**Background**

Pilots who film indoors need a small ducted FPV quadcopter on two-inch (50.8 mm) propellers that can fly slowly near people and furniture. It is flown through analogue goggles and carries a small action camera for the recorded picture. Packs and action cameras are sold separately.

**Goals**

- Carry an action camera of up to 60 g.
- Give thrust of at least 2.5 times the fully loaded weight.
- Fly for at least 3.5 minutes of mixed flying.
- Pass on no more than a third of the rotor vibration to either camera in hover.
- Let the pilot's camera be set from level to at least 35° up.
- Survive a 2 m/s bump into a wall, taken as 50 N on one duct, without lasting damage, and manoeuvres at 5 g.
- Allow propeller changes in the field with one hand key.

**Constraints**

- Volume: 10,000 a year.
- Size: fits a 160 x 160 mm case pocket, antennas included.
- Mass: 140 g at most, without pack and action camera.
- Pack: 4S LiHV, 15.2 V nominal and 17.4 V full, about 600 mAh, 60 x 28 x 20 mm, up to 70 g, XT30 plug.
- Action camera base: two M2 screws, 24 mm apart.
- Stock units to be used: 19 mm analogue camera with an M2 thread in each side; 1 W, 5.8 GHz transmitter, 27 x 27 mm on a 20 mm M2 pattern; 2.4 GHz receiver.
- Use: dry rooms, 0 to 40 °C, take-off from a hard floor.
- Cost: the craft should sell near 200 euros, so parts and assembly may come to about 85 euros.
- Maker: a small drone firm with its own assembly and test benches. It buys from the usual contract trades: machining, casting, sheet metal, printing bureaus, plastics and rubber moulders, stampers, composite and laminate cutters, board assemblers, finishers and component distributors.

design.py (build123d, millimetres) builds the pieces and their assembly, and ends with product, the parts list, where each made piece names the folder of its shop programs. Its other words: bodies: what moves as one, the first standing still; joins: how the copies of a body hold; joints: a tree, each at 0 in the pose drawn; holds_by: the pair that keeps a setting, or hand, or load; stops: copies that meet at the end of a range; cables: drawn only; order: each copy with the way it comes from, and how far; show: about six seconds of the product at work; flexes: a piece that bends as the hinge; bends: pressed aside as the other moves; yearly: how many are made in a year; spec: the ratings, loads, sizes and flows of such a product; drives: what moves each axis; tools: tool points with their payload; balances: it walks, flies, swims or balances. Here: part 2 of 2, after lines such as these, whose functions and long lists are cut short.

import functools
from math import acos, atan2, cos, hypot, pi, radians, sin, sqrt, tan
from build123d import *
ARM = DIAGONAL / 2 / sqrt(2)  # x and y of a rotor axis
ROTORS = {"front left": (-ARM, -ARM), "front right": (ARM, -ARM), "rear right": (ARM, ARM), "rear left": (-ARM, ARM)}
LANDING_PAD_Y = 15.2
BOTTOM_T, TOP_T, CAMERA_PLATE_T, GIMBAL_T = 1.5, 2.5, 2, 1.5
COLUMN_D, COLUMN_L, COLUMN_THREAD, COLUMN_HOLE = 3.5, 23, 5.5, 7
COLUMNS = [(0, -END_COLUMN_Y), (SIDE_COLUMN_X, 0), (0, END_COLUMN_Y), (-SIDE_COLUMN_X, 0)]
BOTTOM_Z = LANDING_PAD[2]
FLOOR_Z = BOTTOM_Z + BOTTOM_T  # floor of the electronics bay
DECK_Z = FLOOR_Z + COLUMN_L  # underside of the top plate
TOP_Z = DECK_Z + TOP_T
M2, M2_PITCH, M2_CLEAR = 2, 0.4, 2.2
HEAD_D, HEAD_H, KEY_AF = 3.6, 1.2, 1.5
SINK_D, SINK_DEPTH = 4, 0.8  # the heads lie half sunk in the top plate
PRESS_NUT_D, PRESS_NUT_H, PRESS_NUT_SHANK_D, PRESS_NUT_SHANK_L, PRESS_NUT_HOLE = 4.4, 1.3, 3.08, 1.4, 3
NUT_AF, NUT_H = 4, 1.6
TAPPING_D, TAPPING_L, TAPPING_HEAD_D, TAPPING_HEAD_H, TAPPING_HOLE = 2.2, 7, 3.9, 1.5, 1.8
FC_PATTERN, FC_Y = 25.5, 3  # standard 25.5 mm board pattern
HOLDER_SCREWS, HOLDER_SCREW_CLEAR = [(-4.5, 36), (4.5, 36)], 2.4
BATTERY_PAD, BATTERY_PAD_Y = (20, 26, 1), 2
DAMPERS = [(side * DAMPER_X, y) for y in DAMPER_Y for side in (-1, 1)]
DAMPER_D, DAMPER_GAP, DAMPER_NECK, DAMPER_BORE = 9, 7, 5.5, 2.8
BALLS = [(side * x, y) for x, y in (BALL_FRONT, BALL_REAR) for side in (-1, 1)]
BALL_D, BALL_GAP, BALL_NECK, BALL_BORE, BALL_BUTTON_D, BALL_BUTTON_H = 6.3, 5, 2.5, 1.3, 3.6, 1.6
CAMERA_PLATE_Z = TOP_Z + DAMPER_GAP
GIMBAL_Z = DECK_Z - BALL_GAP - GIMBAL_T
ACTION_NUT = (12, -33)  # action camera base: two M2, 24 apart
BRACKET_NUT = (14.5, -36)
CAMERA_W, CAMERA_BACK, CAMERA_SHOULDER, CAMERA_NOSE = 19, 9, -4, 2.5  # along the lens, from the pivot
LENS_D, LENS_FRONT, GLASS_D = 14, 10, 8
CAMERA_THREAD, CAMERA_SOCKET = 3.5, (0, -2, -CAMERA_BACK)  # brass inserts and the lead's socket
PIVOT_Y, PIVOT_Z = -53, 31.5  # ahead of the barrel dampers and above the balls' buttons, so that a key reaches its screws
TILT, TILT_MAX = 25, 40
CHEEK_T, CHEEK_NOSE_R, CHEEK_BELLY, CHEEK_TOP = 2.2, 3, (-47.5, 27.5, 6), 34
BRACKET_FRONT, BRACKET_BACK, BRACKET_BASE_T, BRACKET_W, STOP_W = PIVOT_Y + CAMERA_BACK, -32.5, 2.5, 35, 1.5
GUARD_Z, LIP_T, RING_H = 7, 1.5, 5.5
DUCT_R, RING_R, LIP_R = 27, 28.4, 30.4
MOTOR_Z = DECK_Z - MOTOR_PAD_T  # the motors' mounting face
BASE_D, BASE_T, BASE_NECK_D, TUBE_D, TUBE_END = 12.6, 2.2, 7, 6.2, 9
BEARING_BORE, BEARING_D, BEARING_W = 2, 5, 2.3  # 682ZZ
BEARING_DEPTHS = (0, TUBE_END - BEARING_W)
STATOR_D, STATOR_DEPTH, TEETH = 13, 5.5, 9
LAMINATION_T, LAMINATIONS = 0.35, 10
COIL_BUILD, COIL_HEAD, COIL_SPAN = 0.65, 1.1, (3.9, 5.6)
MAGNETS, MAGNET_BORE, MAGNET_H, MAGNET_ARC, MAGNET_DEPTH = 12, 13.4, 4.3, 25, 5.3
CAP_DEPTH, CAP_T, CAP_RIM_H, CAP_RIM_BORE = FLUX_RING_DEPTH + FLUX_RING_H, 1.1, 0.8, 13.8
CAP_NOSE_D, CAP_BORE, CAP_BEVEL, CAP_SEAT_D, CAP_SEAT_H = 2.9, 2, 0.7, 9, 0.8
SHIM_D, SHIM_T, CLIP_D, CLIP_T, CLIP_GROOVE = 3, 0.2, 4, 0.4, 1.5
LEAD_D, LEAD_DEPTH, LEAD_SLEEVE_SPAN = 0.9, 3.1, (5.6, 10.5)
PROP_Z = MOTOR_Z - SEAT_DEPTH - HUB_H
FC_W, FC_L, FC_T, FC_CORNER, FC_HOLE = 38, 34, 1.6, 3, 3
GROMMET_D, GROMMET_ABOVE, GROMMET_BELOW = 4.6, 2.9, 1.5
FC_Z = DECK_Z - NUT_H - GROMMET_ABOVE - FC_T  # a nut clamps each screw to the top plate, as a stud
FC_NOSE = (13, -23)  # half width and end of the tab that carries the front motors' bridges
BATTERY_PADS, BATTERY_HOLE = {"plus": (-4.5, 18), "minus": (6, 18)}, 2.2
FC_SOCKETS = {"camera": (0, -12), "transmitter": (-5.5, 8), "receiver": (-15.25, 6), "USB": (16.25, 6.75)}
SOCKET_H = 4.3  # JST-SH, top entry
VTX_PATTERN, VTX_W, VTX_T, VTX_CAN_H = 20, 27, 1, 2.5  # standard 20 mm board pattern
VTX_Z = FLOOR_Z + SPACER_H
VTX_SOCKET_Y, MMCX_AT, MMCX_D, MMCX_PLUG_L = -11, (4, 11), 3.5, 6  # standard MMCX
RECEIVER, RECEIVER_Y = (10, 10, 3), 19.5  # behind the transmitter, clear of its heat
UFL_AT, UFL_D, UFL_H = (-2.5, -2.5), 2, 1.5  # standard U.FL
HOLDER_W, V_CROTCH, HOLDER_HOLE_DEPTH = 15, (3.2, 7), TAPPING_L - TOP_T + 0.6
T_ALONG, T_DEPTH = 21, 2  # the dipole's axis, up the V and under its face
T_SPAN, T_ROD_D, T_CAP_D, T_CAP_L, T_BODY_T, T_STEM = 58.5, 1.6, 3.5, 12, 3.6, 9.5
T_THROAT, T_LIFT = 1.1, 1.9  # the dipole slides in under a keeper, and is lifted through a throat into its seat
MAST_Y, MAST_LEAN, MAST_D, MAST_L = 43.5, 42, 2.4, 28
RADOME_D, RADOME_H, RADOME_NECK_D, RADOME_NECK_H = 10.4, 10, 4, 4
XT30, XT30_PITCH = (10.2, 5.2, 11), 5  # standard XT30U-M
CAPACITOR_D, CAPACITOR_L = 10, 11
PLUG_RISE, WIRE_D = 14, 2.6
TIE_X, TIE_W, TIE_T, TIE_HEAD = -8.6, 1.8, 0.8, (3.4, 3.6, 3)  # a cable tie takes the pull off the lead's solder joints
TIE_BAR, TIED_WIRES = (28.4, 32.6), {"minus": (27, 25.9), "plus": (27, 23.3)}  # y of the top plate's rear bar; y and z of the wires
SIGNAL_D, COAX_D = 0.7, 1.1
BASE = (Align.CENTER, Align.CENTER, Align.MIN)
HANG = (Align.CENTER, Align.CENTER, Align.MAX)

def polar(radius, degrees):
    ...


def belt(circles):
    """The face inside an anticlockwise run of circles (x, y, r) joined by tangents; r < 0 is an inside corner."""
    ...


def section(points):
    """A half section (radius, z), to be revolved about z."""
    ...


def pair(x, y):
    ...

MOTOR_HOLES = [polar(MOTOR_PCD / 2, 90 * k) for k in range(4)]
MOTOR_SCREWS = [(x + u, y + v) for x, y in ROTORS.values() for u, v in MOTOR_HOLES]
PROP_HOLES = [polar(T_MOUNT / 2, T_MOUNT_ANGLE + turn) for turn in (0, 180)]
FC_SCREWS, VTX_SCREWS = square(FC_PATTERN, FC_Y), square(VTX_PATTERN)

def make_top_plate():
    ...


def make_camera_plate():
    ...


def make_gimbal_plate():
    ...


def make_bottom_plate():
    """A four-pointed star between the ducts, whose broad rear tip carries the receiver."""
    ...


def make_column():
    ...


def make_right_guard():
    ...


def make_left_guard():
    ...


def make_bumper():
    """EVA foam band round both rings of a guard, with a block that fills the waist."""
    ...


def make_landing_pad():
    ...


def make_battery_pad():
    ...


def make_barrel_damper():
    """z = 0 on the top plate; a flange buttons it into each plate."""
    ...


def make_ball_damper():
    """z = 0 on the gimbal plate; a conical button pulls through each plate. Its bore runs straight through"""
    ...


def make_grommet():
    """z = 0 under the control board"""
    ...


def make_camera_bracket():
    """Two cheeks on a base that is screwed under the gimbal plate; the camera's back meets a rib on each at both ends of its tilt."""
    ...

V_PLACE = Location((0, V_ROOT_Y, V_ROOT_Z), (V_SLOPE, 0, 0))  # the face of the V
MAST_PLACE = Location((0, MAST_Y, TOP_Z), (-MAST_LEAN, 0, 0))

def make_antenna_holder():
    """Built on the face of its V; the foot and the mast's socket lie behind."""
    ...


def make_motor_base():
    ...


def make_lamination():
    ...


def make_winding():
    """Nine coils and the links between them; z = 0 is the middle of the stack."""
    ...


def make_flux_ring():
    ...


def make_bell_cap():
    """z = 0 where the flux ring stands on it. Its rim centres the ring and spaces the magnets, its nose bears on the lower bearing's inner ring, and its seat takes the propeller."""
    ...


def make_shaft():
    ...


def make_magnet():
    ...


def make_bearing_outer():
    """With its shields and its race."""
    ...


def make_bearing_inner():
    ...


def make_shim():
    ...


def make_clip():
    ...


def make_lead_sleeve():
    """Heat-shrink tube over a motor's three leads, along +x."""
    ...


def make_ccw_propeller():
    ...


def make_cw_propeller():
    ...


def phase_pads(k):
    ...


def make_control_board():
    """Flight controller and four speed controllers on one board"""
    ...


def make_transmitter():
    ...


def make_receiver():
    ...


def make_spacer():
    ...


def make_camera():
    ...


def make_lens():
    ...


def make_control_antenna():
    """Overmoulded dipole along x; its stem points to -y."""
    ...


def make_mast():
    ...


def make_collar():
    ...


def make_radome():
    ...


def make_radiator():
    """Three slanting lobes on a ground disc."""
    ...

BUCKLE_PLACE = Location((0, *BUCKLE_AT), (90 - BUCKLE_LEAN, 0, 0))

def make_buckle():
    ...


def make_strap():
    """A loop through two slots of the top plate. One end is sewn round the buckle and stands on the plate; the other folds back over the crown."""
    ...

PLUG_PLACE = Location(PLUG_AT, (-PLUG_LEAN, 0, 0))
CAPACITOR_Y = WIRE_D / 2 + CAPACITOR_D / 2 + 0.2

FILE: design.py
def make_plug():
    width, depth, height = XT30
    with BuildPart() as plug:
        with BuildSketch():
            RectangleRounded(width, depth, 1.3)
        extrude(amount=height)
        with BuildSketch(Plane.XY.offset(height)):
            RectangleRounded(width - 1.2, depth - 1.2, 0.8)
            with Locations(*pair(XT30_PITCH / 2, 0)):
                Circle(1, mode=Mode.SUBTRACT)
        extrude(amount=-6, mode=Mode.SUBTRACT)
        with BuildSketch(Plane.XY.offset(height)):
            RectangleRounded(width - 1.2, depth - 1.2, 0.8)
        extrude(amount=-1.5, mode=Mode.SUBTRACT)
    return plug.part


def make_capacitor():
    with BuildPart() as can:
        Cylinder(CAPACITOR_D / 2, CAPACITOR_L, align=BASE)
        fillet(can.edges().filter_by(GeomType.CIRCLE), 0.6)
    return can.part


def make_plug_sleeve():
    """Heat-shrink tube over the plug, the two wires and the capacitor that lies behind them."""
    width, depth, height = XT30
    wall = 0.35
    wires = [(-WIRE_D / 2 - 0.2, 0, WIRE_D / 2 + 0.1), (WIRE_D / 2 + 0.2, 0, WIRE_D / 2 + 0.1)]
    bundle = lambda by: belt([(x, y, r + by) for x, y, r in [*wires, (0, CAPACITOR_Y, CAPACITOR_D / 2)]])
    shell = lambda by: belt([(i * (width / 2 - 1.3), j * (depth / 2 - 1.3), 1.3 + by) for i, j in ((1, -1), (1, 1), (-1, 1), (-1, -1))])
    with BuildPart() as sleeve:
        for by, mode in ((wall, Mode.ADD), (0, Mode.SUBTRACT)):
            extrude(bundle(by), CAPACITOR_L, mode=mode)
            loft([Pos(Z=CAPACITOR_L) * bundle(by), Pos(Z=PLUG_RISE) * shell(by)], mode=mode)
            extrude(Pos(Z=PLUG_RISE) * shell(by), height - 3, mode=mode)
    return sleeve.part


def make_cable_tie():
    """Round the top plate's rear bar and both battery wires."""
    (front, back), corner = TIE_BAR, 0.1
    loop = [(*TIED_WIRES["plus"], WIRE_D / 2 + 0.2), (back - corner, DECK_Z, corner), (back - corner, TOP_Z - corner, corner), (front - 0.6, TOP_Z - corner, corner), (*TIED_WIRES["minus"], WIRE_D / 2 + 0.2)]
    with BuildPart() as tie:
        with BuildSketch(Plane.YZ):
            add(belt([(y, z, r + TIE_T) for y, z, r in loop]))
        extrude(amount=TIE_W / 2, both=True)
        with Locations(Location((0, back - 2, DECK_Z - 2.5), (45, 0, 0))):
            Box(*TIE_HEAD, align=HANG)
        extrude(Plane.YZ * belt(loop), TIE_W, both=True, mode=Mode.SUBTRACT)
    return tie.part


# ---------------------------------------------------------------- Fasteners
def button_screw(length):
    r = HEAD_D / 2
    with BuildPart() as screw:
        with BuildSketch(Plane.XZ):
            with BuildLine():
                Polyline((1.05, HEAD_H), (0, HEAD_H), (0, -length), (M2 / 2 - 0.2, -length), (M2 / 2, 0.2 - length), (M2 / 2, 0), (r, 0), (r, 0.3))
                RadiusArc((r, 0.3), (1.05, HEAD_H), -1.4)
            make_face()
        revolve(axis=Axis.Z)
        with BuildSketch(Plane.XY.offset(HEAD_H)):
            RegularPolygon(KEY_AF / 2, 6, major_radius=False)
        extrude(amount=-0.9, mode=Mode.SUBTRACT)
    return screw.part


def make_tapping_screw():
    head, shank = TAPPING_HEAD_D / 2, TAPPING_D / 2
    with BuildPart() as screw:
        revolve(section([(0, TAPPING_HEAD_H), (head - 0.6, TAPPING_HEAD_H), (head, 0.9), (head, 0), (shank, 0), (shank, 0.4 - TAPPING_L), (shank - 0.4, -TAPPING_L), (0, -TAPPING_L)]), Axis.Z)
        with Locations((0, 0, TAPPING_HEAD_H)), PolarLocations(0, 2, 0, 180):
            Box(2.2, 0.5, 0.95, align=HANG, mode=Mode.SUBTRACT)
    return screw.part


def make_nut():
    with BuildPart() as nut:
        with BuildSketch():
            RegularPolygon(NUT_AF / 2, 6, major_radius=False)
            Circle(M2 / 2, mode=Mode.SUBTRACT)
        extrude(amount=NUT_H)
    return nut.part


def make_press_nut():
    with BuildPart() as nut:
        Cylinder(PRESS_NUT_D / 2, PRESS_NUT_H, align=BASE)
        Cylinder(PRESS_NUT_SHANK_D / 2, PRESS_NUT_SHANK_L, align=HANG)
        Hole(M2 / 2)
    return nut.part


# ---------------------------------------------------------------- Assembly
FLIP = Rot(X=180)
SINK_Z = TOP_Z - SINK_DEPTH
MOTORS = [Location((x, y, MOTOR_Z), angle) for (x, y), angle in zip(ROTORS.values(), (0, 90, 180, 270))]  # the leads leave at 45 degrees, under the arm
CAMERA_PLACE = Location((0, PIVOT_Y, PIVOT_Z), (90 - TILT, 0, 0))
STACK_H = LAMINATION_T * LAMINATIONS

if __name__ == "__main__":
    column, bumper, landing_pad = make_column(), make_bumper(), make_landing_pad()
    barrel_damper, ball_damper, grommet = make_barrel_damper(), make_ball_damper(), make_grommet()
    motor_base, lamination, winding, lead_sleeve = make_motor_base(), make_lamination(), make_winding(), make_lead_sleeve()
    outer_ring, inner_ring, shim, clip = make_bearing_outer(), make_bearing_inner(), make_shim(), make_clip()
    shaft, bell_cap, flux_ring, magnet = make_shaft(), make_bell_cap(), make_flux_ring(), make_magnet()
    cw_propeller, ccw_propeller = make_cw_propeller(), make_ccw_propeller()
    screw5, screw6, screw7, screw8, screw12 = (button_screw(length) for length in (5, 6, 7, 8, 12))
    tapping_screw, nut, press_nut, spacer = make_tapping_screw(), make_nut(), make_press_nut(), make_spacer()
    assembly = Compound(children=[
        Pos(Z=DECK_Z) * make_top_plate(),  # Top plate-1
        Pos(Z=BOTTOM_Z) * make_bottom_plate(),  # Bottom plate-1
        Pos(Z=CAMERA_PLATE_Z) * make_camera_plate(),  # Camera plate-1
        Pos(Z=GIMBAL_Z) * make_gimbal_plate(),  # Gimbal plate-1
        *[Pos(x, y, FLOOR_Z) * column for x, y in COLUMNS],  # Column
        Pos() * make_left_guard(),  # Left guard-1
        Pos() * make_right_guard(),  # Right guard-1
        Pos(Z=GUARD_Z + LIP_T) * Rot(Z=180) * bumper,  # Red bumper-1
        Pos(Z=GUARD_Z + LIP_T) * bumper,  # White bumper-1
        *[Pos(0, side * LANDING_PAD_Y) * landing_pad for side in (-1, 1)],  # Landing pad
        Pos(0, BATTERY_PAD_Y, TOP_Z) * make_battery_pad(),  # Battery pad-1
        Pos() * make_strap(),  # Strap-1
        BUCKLE_PLACE * make_buckle(),  # Buckle-1
        *[motor * motor_base for motor in MOTORS],  # Motor base
        *[motor * Pos(Z=-STATOR_DEPTH - k * LAMINATION_T) * lamination for motor in MOTORS for k in range(1, LAMINATIONS + 1)],  # Lamination
        *[motor * Pos(Z=-STATOR_DEPTH - STACK_H / 2) * winding for motor in MOTORS],  # Winding
        *[motor * Location((0, 0, -LEAD_DEPTH), 45) * lead_sleeve for motor in MOTORS],  # Lead sleeve
        *[motor * Pos(Z=-depth - BEARING_W) * outer_ring for motor in MOTORS for depth in BEARING_DEPTHS],  # Bearing outer ring
        *[motor * Pos(Z=-depth - BEARING_W) * inner_ring for motor in MOTORS for depth in BEARING_DEPTHS],  # Bearing inner ring
        *[motor * shaft for motor in MOTORS],  # Shaft
        *[motor * Pos(Z=-CAP_DEPTH) * bell_cap for motor in MOTORS],  # Bell cap
        *[motor * Pos(Z=-CAP_DEPTH) * flux_ring for motor in MOTORS],  # Flux ring
        *[motor * Location((0, 0, -MAGNET_DEPTH - MAGNET_H), k * 360 / MAGNETS - MAGNET_ARC / 2) * magnet for motor in MOTORS for k in range(MAGNETS)],  # Magnet
        *[motor * Pos(Z=-BEARING_DEPTHS[0]) * shim for motor in MOTORS],  # Shim
        *[motor * Pos(Z=SHIM_T - BEARING_DEPTHS[0]) * clip for motor in MOTORS],  # Clip
        *[motor * Pos(Z=PROP_Z - MOTOR_Z) * cw_propeller for motor in MOTORS[::2]],  # CW propeller
        *[motor * Pos(Z=PROP_Z - MOTOR_Z) * ccw_propeller for motor in MOTORS[1::2]],  # CCW propeller
        *[motor * Pos(x, y, PROP_Z - MOTOR_Z) * FLIP * screw6 for motor in MOTORS for x, y in PROP_HOLES],  # Propeller screw
        *[Pos(x, y, SINK_Z) * screw7 for x, y in MOTOR_SCREWS],  # Motor screw
        *[Pos(x, y, SINK_Z) * screw5 for x, y in COLUMNS],  # Frame screw
        *[Pos(x, y, BOTTOM_Z) * FLIP * screw5 for x, y in COLUMNS],  # Frame screw
        *[Pos(x, y, TOP_Z) * barrel_damper for x, y in DAMPERS],  # Barrel damper
        *[Pos(x, y, GIMBAL_Z + GIMBAL_T) * ball_damper for x, y in BALLS],  # Ball damper
        *[Pos(x, y, CAMERA_PLATE_Z) * FLIP * press_nut for x, y in pair(*ACTION_NUT)],  # Press nut
        *[Pos(x, y, GIMBAL_Z + GIMBAL_T) * press_nut for x, y in pair(*BRACKET_NUT)],  # Press nut
        Pos() * make_camera_bracket(),  # Camera bracket-1
        *[Pos(x, y, GIMBAL_Z - BRACKET_BASE_T) * FLIP * screw5 for x, y in pair(*BRACKET_NUT)],  # Frame screw
        CAMERA_PLACE * make_camera(),  # Camera-1
        CAMERA_PLACE * Pos(Z=LENS_FRONT - 1) * make_lens(),  # Lens-1
        *[Location((side * (CAMERA_W / 2 + CHEEK_T), PIVOT_Y, PIVOT_Z), (0, side * 90, 0)) * screw5 for side in (-1, 1)],  # Pivot screw
        Pos(0, FC_Y, FC_Z) * make_control_board(),  # Control board-1
        *[Pos(x, y, FC_Z) * grommet for x, y in FC_SCREWS],  # Grommet
        *[Pos(x, y, SINK_Z) * screw12 for x, y in FC_SCREWS],  # Board screw
        *[Pos(x, y, z - NUT_H) * nut for z in (DECK_Z, FC_Z - GROMMET_BELOW) for x, y in FC_SCREWS],  # Nut
        Pos(Z=VTX_Z) * make_transmitter(),  # Video transmitter-1
        *[Pos(x, y, FLOOR_Z) * spacer for x, y in VTX_SCREWS],  # Spacer
        *[Pos(x, y, BOTTOM_Z) * FLIP * screw8 for x, y in VTX_SCREWS],  # Transmitter screw
        *[Pos(x, y, VTX_Z + VTX_T) * nut for x, y in VTX_SCREWS],  # Nut
        Pos(0, RECEIVER_Y, FLOOR_Z) * make_receiver(),  # Receiver-1
        V_PLACE * make_antenna_holder(),  # Antenna holder-1
        *[Pos(x, y, DECK_Z) * FLIP * tapping_screw for x, y in HOLDER_SCREWS],  # Holder screw
        V_PLACE * Pos(0, T_ALONG, -T_DEPTH) * make_control_antenna(),  # Control antenna-1
        MAST_PLACE * make_mast(),  # Antenna mast-1
        MAST_PLACE * Pos(Z=MAST_L) * make_collar(),  # Antenna collar-1
        MAST_PLACE * Pos(Z=MAST_L + RADOME_NECK_H) * make_radome(),  # Antenna radome-1
        MAST_PLACE * Pos(Z=MAST_L + RADOME_NECK_H) * make_radiator(),  # Antenna radiator-1
        PLUG_PLACE * Pos(Z=PLUG_RISE) * make_plug(),  # Battery plug-1
        PLUG_PLACE * Pos(Y=CAPACITOR_Y) * make_capacitor(),  # Capacitor-1
        PLUG_PLACE * make_plug_sleeve(),  # Plug sleeve-1
        Pos(X=TIE_X) * make_cable_tie(),  # Cable tie-1
    ])


# ---------------------------------------------------------------- Product
def copies(name, first, count=1):
    return [f"{name}-{first + k}" for k in range(count)]


def of_motor(k, name, each=1):
    """The copies of a piece that belong to motor k (0 to 3)."""
    return copies(name, k * each + 1, each)


def made(folder, material, finish, **more):
    return {"folder": folder, "material": material, "finish": finish, **more}


def bought(name, material, finish, grams, **more):
    return {"bought": name, "material": material, "finish": finish, "grams": grams, **more}


def thread(male, start, end):
    return {"male": male, "d": M2, "pitch": M2_PITCH, "from": list(start), "to": list(end)}


def screw(length, grams):
    """Locked by a dry patch, as liquids craze polycarbonate; on propellers and guards it is seated with 0.04 N m."""
    return bought(f"button head socket screw M2 x {length} with dry nylon thread lock patch", "steel", "nickel", grams, threads=[thread(True, (0, 0, 0), (0, 0, -length))])


def put(names, way=None, travel=20, **more):
    return {"put": [names] if isinstance(names, str) else names, **({"from": way, "travel": travel} if way else {}), **more}


UP, DOWN, FRONT, BACK, RIGHT = [0, 0, 1], [0, 0, -1], [0, -1, 0], [0, 1, 0], [1, 0, 0]
PROPELLERS = ["CW propeller-1", "CCW propeller-1", "CW propeller-2", "CCW propeller-2"]
ROTOR_NAMES = [f"{name} rotor" for name in ROTORS]
WIRE_COLOURS = {"red": "#d8362c plastic", "black": "#1c1c1c plastic", "yellow": "#e6c320 plastic", "white": "#e8e8e8 plastic", "grey": "#55565a plastic",
                "green": "#2f9a4c plastic", "blue": "#2f62c4 plastic"}
CARBON, BLACK = "#303032 plastic", "#1f1f20 plastic"


def rotor_copies(k):
    return [*(of_motor(k, name)[0] for name in ("Shaft", "Bell cap", "Flux ring", "Shim", "Clip")), *of_motor(k, "Magnet", MAGNETS), *of_motor(k, "Bearing inner ring", 2),
            PROPELLERS[k], *of_motor(k, "Propeller screw", 2)]


def motor_joins(k):
    base, shaft, cap, ring = (of_motor(k, name)[0] for name in ("Motor base", "Shaft", "Bell cap", "Flux ring"))
    stack = of_motor(k, "Lamination", LAMINATIONS)
    return [*([outer, base, "press"] for outer in of_motor(k, "Bearing outer ring", 2)), *([sheet, base, "glue"] for sheet in stack),
            [*of_motor(k, "Winding"), stack[0], "tie"], [shaft, cap, "press"], [ring, cap, "glue"], [PROPELLERS[k], shaft, "press"],
            [*of_motor(k, "Lead sleeve"), base, "glue"],  # it is shrunk on the three leads and only lies against the base
            *([magnet, ring, "glue"] for magnet in of_motor(k, "Magnet", MAGNETS)), [*of_motor(k, "Clip"), shaft, "snap"]]


def motor_order(k):
    one = lambda name: of_motor(k, name)
    bearings = list(zip(of_motor(k, "Bearing outer ring", 2), of_motor(k, "Bearing inner ring", 2)))
    outward = [*polar(1, 90 * k + 45), 0]
    first, *sheets = of_motor(k, "Lamination", LAMINATIONS)
    # The finished bell is spun and balanced to G6.3 with putty under its rim, which is left out
    return [{"group": f"bell {k + 1}", "steps": [put(one("Bell cap")), put(one("Shaft"), UP), put(one("Flux ring"), UP), put(of_motor(k, "Magnet", MAGNETS), UP)]},
            {"group": f"stack {k + 1}", "steps": [put(first), *(put(sheet, DOWN) for sheet in sheets)]},
            {"group": f"motor {k + 1}", "steps": [
                put(one("Motor base")), put(list(bearings[0]), UP), put(list(bearings[1]), DOWN), put(f"@stack {k + 1}", DOWN),
                put(one("Winding"), in_place="wound"), put(one("Lead sleeve"), outward), put(f"@bell {k + 1}", DOWN), put(one("Shim"), UP), put(one("Clip"), [*polar(-1, 90 * k), 0], 10)]}]


def spot(place, x, y, z):
    return list((place * Pos(x, y, z)).position)


def heading(place, x, y, z):
    return list(Vector(spot(place, x, y, z)) - place.position)


def cable(d, colour, *points):
    """points: (place, direction), or (body, place, direction) off the frame."""
    return {"d": d, "finish": WIRE_COLOURS[colour], "through": [[*(["frame"] if len(point) == 2 else []), *point] for point in points]}


def motor_leads(k):
    """Three wires from the coils, through their sleeve and under the arm, to pads on the control board's underside."""
    along, (x, y) = MOTORS[k] * Rot(Z=45), list(ROTORS.values())[k]
    side, front = (1 if x > 0 else -1), y < 0
    pads = sorted(((u, FC_Y + v) for u, v in phase_pads(k)), key=lambda pad: hypot(pad[0] - x, pad[1] - y))
    leads = []
    for n, (u, v) in enumerate(pads):
        across = (n - 1) * (LEAD_D + 0.1) * side
        motor = [(spot(along, *at), heading(along, *way)) for at, way in (
            ((COIL_SPAN[0], across, COIL_HEAD - STATOR_DEPTH), (1, 0, 1)), *(((r, across, -LEAD_DEPTH), (1, 0, 0)) for r in LEAD_SLEEVE_SPAN))]
        if front:
            low = FC_Z - 2.3 - n * (LEAD_D + 0.1)
            rest = [([side * (FC_NOSE[0] + 3), v - 0.8 - across * side, low + 0.6], [-side, 0.3, -0.2]), ([u + side * 2.7, v, low], [-side, 0, 0]), ([u, v, FC_Z], UP)]
        else:
            out = side * (FC_W / 2 + 2 + n * (LEAD_D + 0.1))
            rest = [([out, 16, DECK_Z - 2], FRONT), ([out, v + 4, DECK_Z - 2.2], [0, -1, -0.2]), ([out, v + 0.4, FC_Z + 0.4], [0, -0.2, -1]),
                    ([(out + u) / 2, v, FC_Z - 2.3], [-side, 0, 0]), ([u, v, FC_Z], UP)]
        leads.append(cable(LEAD_D, "black", *motor, *rest))
    return leads


def battery_wire(pole, colour, side):
    """From the plug, down through the top plate's left window and the cable tie, to its pad on the control board."""
    x, y = BATTERY_PADS[pole]
    across = side * (WIRE_D / 2 + 0.2)
    window = ([-13.6, 25.6, TOP_Z - 1], [0.6, 0.1, -1]) if side < 0 else ([-12.3, 26.4, TOP_Z + 0.6], [0.6, 0, -1])
    past_column = [([-1, 23.4, DECK_Z - 1.7], [1, -0.4, 0])] if side > 0 else []
    return cable(WIRE_D, colour, *((spot(PLUG_PLACE, across, 0, z), heading(PLUG_PLACE, 0, 0, -1)) for z in (PLUG_RISE, 2)),
                 ([-18.6 + side * 0.7, 27.6 + side * 1.3, 40.5], [0.6, -0.2, -0.8]), window, ([TIE_X, *TIED_WIRES[pole]], [1, -0.25, -0.4 if side > 0 else -0.15]), *past_column,
                 ([x, FC_Y + y, FC_Z + FC_T + 1], [1, -0.4, -0.5] if side > 0 else [0.2, -1, -0.15]))


def capacitor_lead(side):
    """Inside the sleeve, to a solder cup of the plug."""
    x = side * XT30_PITCH / 2
    return cable(0.6, "grey", (spot(PLUG_PLACE, x, CAPACITOR_Y - 1, CAPACITOR_L), heading(PLUG_PLACE, 0, -1, 0.6)), (spot(PLUG_PLACE, x, 1.6, PLUG_RISE), heading(PLUG_PLACE, 0, -1, 1)))


def harness(colours, row, *points):
    """Thin wires side by side; row: the way in which they lie at the first point."""
    wires, row = [[] for _ in colours], Vector(row)
    for *body, place, way in points:
        row = (row - row.project_to_line(Vector(way))).normalized()
        for n, wire in enumerate(wires):
            wire.append((*body, list(Vector(place) + row * (n - (len(colours) - 1) / 2) * (SIGNAL_D + 0.05)), way))
    return [cable(SIGNAL_D, colour, *wire) for colour, wire in zip(colours, wires)]


def socket(name):
    x, y = FC_SOCKETS[name]
    return [x, FC_Y + y, FC_Z - SOCKET_H], DOWN


product = {
    "name": "Two-inch ducted FPV cinewhoop quadcopter",
    "yearly": 10000,
    "balances": True,
    "pieces": {
        "Top plate": made("top_plate", "phenolic laminate", CARBON),
        "Bottom plate": made("bottom_plate", "phenolic laminate", CARBON),
        "Camera plate": made("camera_plate", "phenolic laminate", "#3a3a3a plastic"),
        "Gimbal plate": made("gimbal_plate", "phenolic laminate", CARBON),
        "Column": made("column", "aluminium 7075-T6", "black anodised", threads=[thread(False, (0, 0, 0), (0, 0, COLUMN_THREAD)), thread(False, (0, 0, COLUMN_L), (0, 0, COLUMN_L - COLUMN_THREAD))]),
        "Left guard": made("left_guard", "PC", BLACK),
        "Right guard": made("right_guard", "PC", BLACK),
        "Red bumper": made("bumper", "foam", "#ea3a30 foam"),
        "White bumper": made("bumper", "foam", "#d6d4d1 foam"),
        "Landing pad": made("landing_pad", "foam", "black foam"),
        "Battery pad": made("battery_pad", "silicone", "black rubber"),
        "Barrel damper": made("barrel_damper", "silicone", "#2a2b2d rubber"),
        "Ball damper": made("ball_damper", "silicone", "#2a2b2d rubber"),
        "Grommet": made("grommet", "silicone", "black rubber"),
        "Camera bracket": made("camera_bracket", "TPU", "#38383a plastic"),
        "Antenna holder": made("antenna_holder", "TPU", "#38383a plastic"),
        "Motor base": made("motor_base", "aluminium 6061-T6", "black anodised", threads=[thread(False, (x, y, 0), (x, y, -BASE_T)) for x, y in MOTOR_HOLES]),
        "Lamination": made("lamination", "electrical steel M270-35A", "#6d7040 paint"),
        "Shaft": made("shaft", "stainless steel 420", "stainless steel"),
        "Bell cap": made("bell_cap", "aluminium 6061-T6", "#74756f anodised", threads=[thread(False, (x, y, 0), (x, y, -CAP_T - CAP_SEAT_H)) for x, y in PROP_HOLES]),
        "Flux ring": made("flux_ring", "free-cutting steel 11SMnPb30", "#74756f nickel"),
        "CW propeller": made("cw_propeller", "PC", "clear"),
        "CCW propeller": made("ccw_propeller", "PC", "clear"),
        "Control board": made("control_board", "FR4", "black"),
        "Winding": bought("enamelled copper wire 0.22 mm, nine coils of 14 turns in delta, 5500 rpm/V", "copper", "copper", 0.75),
        "Magnet": bought("neodymium arc magnet N52H 15.3 x 13.4 x 4.3", "steel", "nickel", 0.094),
        "Bearing outer ring": bought("ball bearing 682ZZ 2 x 5 x 2.3", "steel", "steel", 0.14),
        "Bearing inner ring": bought("ball bearing 682ZZ 2 x 5 x 2.3", "steel", "steel", 0.06),
        "Shim": bought("shim washer 2 x 3 x 0.2", "brass", "brass", 0.006),
        "Clip": {"bought": "DIN6799 1.5"},
        "Lead sleeve": bought("heat-shrink tube 3 mm", "rubber", "black rubber", 0.02),
        "Camera": bought("FPV micro camera 19 x 19, analogue, 5 V 1 W", "plastic", "#29292b plastic", 5.9,
                         threads=[thread(False, (side * CAMERA_W / 2, 0, 0), (side * (CAMERA_W / 2 - CAMERA_THREAD), 0, 0)) for side in (-1, 1)]),
        "Lens": bought("FPV micro camera 19 x 19, analogue, 5 V 1 W", "glass", "#10141e glass", 0.04),
        "Video transmitter": bought("video transmitter 5.8 GHz 1 W, 7 to 26 V, MMCX", "aluminium", "dark grey paint", 6.8),
        "Receiver": bought("radio receiver 2.4 GHz, 5 V 0.3 W, U.FL, sleeved, with adhesive tape", "plastic", BLACK, 0.6),
        "Control antenna": bought("T dipole antenna 2.4 GHz, overmoulded, U.FL", "TPE", BLACK, 1.6),
        "Antenna mast": bought("video antenna 5.8 GHz RHCP, MMCX", "plastic", BLACK, 1.2),
        "Antenna collar": bought("video antenna 5.8 GHz RHCP, MMCX", "PC", "clear", 0.1),
        "Antenna radome": bought("video antenna 5.8 GHz RHCP, MMCX", "PC", "clear", 0.3),
        "Antenna radiator": bought("video antenna 5.8 GHz RHCP, MMCX", "brass", "#b9a56a brass", 0.6),
        "Battery plug": bought("XT30 plug 20 A, 40 A peak", "plastic", "#f2c230 plastic", 1.1),
        "Capacitor": bought("electrolytic capacitor 330 uF 35 V", "aluminium", BLACK, 1.6),
        "Plug sleeve": bought("heat-shrink tube 12 mm", "rubber", "#262627 rubber", 0.5),
        "Cable tie": bought("cable tie 1.8 x 70, trimmed", "PA6", BLACK, 0.08),
        "Strap": bought("hook-and-loop battery strap 15 x 150", "fabric", "#29292a fabric", 2.2),
        "Buckle": bought("hook-and-loop battery strap 15 x 150", "plastic", BLACK, 0.6),
        "Motor screw": screw(7, 0.2),
        "Propeller screw": screw(6, 0.18),
        "Frame screw": screw(5, 0.16),
        "Pivot screw": screw(5, 0.16),
        "Transmitter screw": screw(8, 0.22),
        "Board screw": screw(12, 0.3),
        "Holder screw": bought("thread-forming pan head screw for plastics 2.2 x 7", "steel", "zinc steel", 0.22,
                               threads=[{"male": True, "d": TAPPING_D, "pitch": -0.98, "from": [0, 0, 0], "to": [0, 0, -TAPPING_L]}]),
        "Nut": {"bought": "ISO4032 M2"},
        "Press nut": bought("broaching nut M2 with knurled shank", "brass", "brass", 0.17, threads=[thread(False, (0, 0, PRESS_NUT_H), (0, 0, -PRESS_NUT_SHANK_L))]),
        "Spacer": bought("nylon spacer 2.2 x 4 x 3.5", "PA6", BLACK, 0.04),
    },
    "bodies": {"frame": [], **{name: rotor_copies(k) for k, name in enumerate(ROTOR_NAMES)}, "camera": ["Camera-1", "Lens-1", *copies("Pivot screw", 1, 2)],
               "action mount": ["Camera plate-1", *copies("Press nut", 1, 2)],
               "gimbal": ["Gimbal plate-1", "Camera bracket-1", *copies("Press nut", 3, 2), *copies("Frame screw", 9, 2)]},
    "joins": [
        *(join for k in range(4) for join in motor_joins(k)),
        ["Red bumper-1", "Left guard-1", "glue"], ["White bumper-1", "Right guard-1", "glue"], ["Battery pad-1", "Top plate-1", "glue"],  # self-adhesive tape, as for the next
        *([pad, "Bottom plate-1", "glue"] for pad in [*copies("Landing pad", 1, 2), "Receiver-1"]),
        *([damper, "Top plate-1", "snap"] for damper in [*copies("Barrel damper", 1, 4), *copies("Ball damper", 1, 4)]),
        ["Barrel damper-1", "Camera plate-1", "snap"], ["Ball damper-1", "Gimbal plate-1", "snap"],
        *([grommet, "Control board-1", "snap"] for grommet in copies("Grommet", 1, 4)),
        *([nut, "Camera plate-1", "press"] for nut in copies("Press nut", 1, 2)), *([nut, "Gimbal plate-1", "press"] for nut in copies("Press nut", 3, 2)),
        ["Control antenna-1", "Antenna holder-1", "snap"], ["Antenna mast-1", "Antenna holder-1", "press"], ["Cable tie-1", "Top plate-1", "tie"],
        ["Plug sleeve-1", "Battery plug-1", "crimp"], ["Plug sleeve-1", "Capacitor-1", "crimp"],  # heat-shrunk over both; the three stand on their two tied wires
    ],
    "joints": [
        *({"name": name, "type": "hinge", "on": "frame", "moves": name, "at": [x, y, MOTOR_Z], "axis": UP} for name, (x, y) in zip(ROTOR_NAMES, ROTORS.values())),
        {"name": "camera tilt", "type": "hinge", "on": "gimbal", "moves": "camera", "at": [0, PIVOT_Y, PIVOT_Z], "axis": [-1, 0, 0], "range": [-TILT, TILT_MAX - TILT],
         "holds_by": ["Pivot screw-1", "Camera bracket-1"]},
        # The mounts float on four dampers each, of 40 Shore A, tuned to 80 to 175 Hz upright, under the 440 Hz of hovering rotors;
        {"name": "action mount float", "type": "hinge", "on": "frame", "moves": "action mount", "at": [*DAMPERS[0], TOP_Z + DAMPER_GAP / 2], "axis": [1, 0, 0], "range": [-3, 3],
         "flexes": "Barrel damper-1"},
        {"name": "gimbal float", "type": "hinge", "on": "frame", "moves": "gimbal", "at": [*BALLS[0], DECK_Z - BALL_GAP / 2], "axis": [1, 0, 0], "range": [-2, 2],
         "flexes": "Ball damper-1"},
    ],
    # These six are buttoned into the floating plates like the first two
    "bends": [*([damper, "Camera plate-1"] for damper in copies("Barrel damper", 2, 3)), *([damper, "Gimbal plate-1"] for damper in copies("Ball damper", 2, 3))],
    "stops": [{"joint": "camera tilt", "at": end, "between": ["Camera-1", "Camera bracket-1"]} for end in (-TILT, TILT_MAX - TILT)],
    # 5500 rpm/V is 1.74 mN m/A: 5 A lasting, 9 A peak. At 48000 rpm a propeller asks about 13 mN m and gives 1.9 N; hovering with the payload, 4 mN m and 0.6 N
    "drives": [{"joint": name, "by": [*of_motor(k, "Winding"), of_motor(k, "Magnet", MAGNETS)[0]], "rated": 0.0087, "peak": 0.0156, "speed": 48000 * 6} for k, name in enumerate(ROTOR_NAMES)],
    "tools": [{"on": "Camera plate-1", "at": [0, ACTION_NUT[1], CAMERA_PLATE_Z + CAMERA_PLATE_T], "payload_kg": 0.06}],

    # Battery rail: 4S pack, 15.2 V (17.4 full), 9 A on average and 27 A in bursts, by the XT30 plug and two 18 AWG wires to J1 of the control board, where a diode clamps surges.
    #   It feeds the four bridges (M1 to M4, three 26 AWG wires each) and the video transmitter (J3, six ways: battery, ground, video, control; 0.4 A).
    #   Full duty would drive 14 A through a winding of 0.25 ohm with its leads. The flight processor's output limit, set against the measured pack voltage,
    #   gives each motor 11.5 V at most: 52000 rpm and 9 A. The copper is laid for 9 A in all four bridges at once.
    # 10 V rail: the board's regulator, 0.1 A; the four gate drivers.
    # 5 V rail: the board's converter, 2 A; camera (J2, three ways: 5 V, ground, video; 0.2 A) and receiver (J4, four ways: 5 V, ground, two serial lines; 0.06 A).
    # 3.3 V rail: the board's regulator, 0.5 A; flight processor, inertial sensor, overlay chip and the four motor processors.
    # The motors have no brake or encoder: their bridges brake them, read back-EMF and cut a stalled motor off. There is no stop button and no fuse, which would drop
    #   the aircraft: the radio disarms, the board watches current and voltage, and the plug isolates.
    "cables": [
        battery_wire("plus", "red", -1), battery_wire("minus", "black", 1), capacitor_lead(-1), capacitor_lead(1),
        *(lead for k in range(4) for lead in motor_leads(k)),
        *harness(("red", "black", "yellow"), RIGHT, socket("camera"), ([1, -13, 12.9], [0.3, -1, 0]), ([3.4, -22.5, 16.5], [0.1, -0.3, 1]), ([3.8, -26.5, 24], FRONT),
                 ([2.5, -35, 23.5], [-0.3, -1, 0]), ("camera", spot(CAMERA_PLACE * Pos(CAMERA_SOCKET), 0, 0, -1), heading(CAMERA_PLACE, 0, 0, 1))),
        # The four leads to the floor lie in loops, so that it can be held off while they are plugged
        *harness(("red", "black", "yellow", "white"), RIGHT, socket("transmitter"), ([-6.5, 7, 12.8], [-0.3, -1, 0]), ([-8.5, -8, 12.3], [0, -1, -0.1]), ([-8.5, -15, 10.8], [0.1, -1, -0.2]),
                 ([-4.2, -18.8, 9.7], RIGHT), ([0, VTX_SOCKET_Y - 2.2, VTX_Z + VTX_T + 1.5], BACK)),
        *harness(("red", "black", "green", "blue"), FRONT, socket("receiver"), ([-17, 3.5, 11.5], [-0.3, -1, -0.6]), ([-17, -2.5, 7.5], [0.4, -0.4, -1]), ([-11, -3, FLOOR_Z + 1.7], RIGHT),
                 ([-1, 6, FLOOR_Z + 1.5], [0.2, 1, 0]), ([0, RECEIVER_Y - RECEIVER[1] / 2, FLOOR_Z + 1.5], BACK)),
        cable(COAX_D, "black", (spot(V_PLACE, 0, T_ALONG - T_STEM, -T_DEPTH), heading(V_PLACE, 0, -1, 0)), (spot(V_PLACE, 1, V_CROTCH[1] - 1, 0.7), heading(V_PLACE, 0.4, -1, 0.1)),
              (spot(V_PLACE, 4.5, 0, 0.7), heading(V_PLACE, 0.7, -1, 0)), ([7.3, 27, DECK_Z + 1], DOWN), ([7, 26.5, 19], [-0.2, -0.3, -1]), ([7, 20, 14.5], FRONT),
              ([2.5, 14.5, 14.3], [-1, 0, 0]), ([-2.5, 19, 14], BACK), ([-2.7, 22.2, 10.7], DOWN), ([UFL_AT[0], RECEIVER_Y + UFL_AT[1] + UFL_D / 2, FLOOR_Z + RECEIVER[2] + UFL_H / 2], FRONT)),
        cable(1.4, "black", (spot(MAST_PLACE, 0, 0, 1.2), heading(MAST_PLACE, 0, 0, -1)), ([0, 39, 22.5], [0, -0.3, -1]), ([0, 39.5, 15], DOWN), ([1, 34.5, 10.3], [0.3, -1, 0]),
              ([3, 27, 10.3], [0.1, -1, 0]), ([MMCX_AT[0], MMCX_AT[1] + 2.5 + MMCX_PLUG_L, VTX_Z + VTX_T + MMCX_D / 2], FRONT)),
    ],
    # The five processors are loaded through the board's underside pads before it is hung. The battery lead is soldered to the loose board, the motors' wires
    # from below in the open bay. The antennas go in next, and every lead is plugged before the floor goes on
    "order": [
        *(group for k in range(4) for group in motor_order(k)),
        {"group": "left guard", "steps": [put("Left guard-1"), put("Red bumper-1", UP, 30)]},
        {"group": "right guard", "steps": [put("Right guard-1"), put("White bumper-1", UP, 30)]},
        {"group": "board", "steps": [put("Control board-1"), put(copies("Grommet", 1, 4), UP)]},
        {"group": "flight camera", "steps": [put("Camera-1"), put("Lens-1", heading(CAMERA_PLACE, 0, 0, 1))]},
        {"group": "gimbal", "steps": [
            put("Gimbal plate-1"), put(copies("Press nut", 3, 2), UP), put("Camera bracket-1", DOWN, 30), put(copies("Frame screw", 9, 2), DOWN),
            put("@flight camera", FRONT, 30), put("Pivot screw-1", [-1, 0, 0], 10), put("Pivot screw-2", [1, 0, 0], 10), put(copies("Ball damper", 1, 4), UP)]},
        {"group": "camera plate", "steps": [put("Camera plate-1"), put(copies("Press nut", 1, 2), DOWN)]},
        {"group": "floor", "steps": [
            put("Bottom plate-1"), put("Receiver-1", UP), put(copies("Transmitter screw", 1, 4), DOWN), put(copies("Spacer", 1, 4), UP), put("Video transmitter-1", UP), put(copies("Nut", 9, 4), UP)]},
        {"group": "video antenna", "steps": [put("Antenna mast-1"), *(put(f"Antenna {part}-1", heading(MAST_PLACE, 0, 0, 1)) for part in ("collar", "radiator", "radome"))]},
        {"group": "battery lead", "steps": [put(["Battery plug-1", "Capacitor-1"]), put("Plug sleeve-1", in_place="threaded")]},
        put("Top plate-1"), put("Battery pad-1", UP), put("Antenna holder-1", UP), put(copies("Holder screw", 1, 2), DOWN),
        put(copies("Board screw", 1, 4), UP), put(copies("Nut", 1, 4), DOWN), put("Buckle-1", UP), put("Strap-1", in_place="threaded"),
        put("@board", DOWN), put(copies("Nut", 5, 4), DOWN), put("@battery lead", UP), put("Cable tie-1", in_place="tied"),
        put("@gimbal", DOWN, 30), put(["@left guard", "@right guard"], DOWN, 30), put([f"@motor {k + 1}" for k in range(4)], DOWN, 30), put(copies("Motor screw", 1, 16), UP),
        put(copies("Column", 1, 4), DOWN, 30), put(copies("Frame screw", 1, 4), UP),
        put("Control antenna-1", path=[heading(V_PLACE, 0, 0, -T_LIFT), heading(V_PLACE, 0, 20, 0)]), put("@video antenna", heading(MAST_PLACE, 0, 0, 1)),
        put("@floor", DOWN), put(copies("Frame screw", 5, 4), DOWN), put(copies("Landing pad", 1, 2), DOWN),
        put(copies("Barrel damper", 1, 4), UP), put("@camera plate", UP), put(PROPELLERS, DOWN), put(copies("Propeller screw", 1, 8), DOWN),
    ],
    "show": [
        {"move": {"camera tilt": -TILT}, "seconds": 0.8},
        {"move": {"camera tilt": TILT_MAX - TILT}, "seconds": 1},
        {"move": {"camera tilt": 0, **{name: turn * 360 for name, turn in zip(ROTOR_NAMES, (-1, 1, -1, 1))}}, "seconds": 1.2},
        {"move": {name: turn * 2520 for name, turn in zip(ROTOR_NAMES, (-1, 1, -1, 1))}, "seconds": 3, "steady": True},
    ],
    # Loads: full thrust, pack and action camera at 5 g, and a bump into a wall at 2 m/s
    "spec": {"grams": 116, "size": [133.5, None, None], "volts": 15.2,
             "loads": [{"on": PROPELLERS[0], "newtons": 2.2, "way": UP}, {"on": "Top plate-1", "newtons": 3.5, "way": DOWN}, {"on": "Camera plate-1", "newtons": 3, "way": DOWN},
                       {"on": "Right guard-1", "newtons": 50, "way": [0, 1, 0], "at": [ARM, -ARM - RING_R, GUARD_Z + RING_H / 2]}]},
}
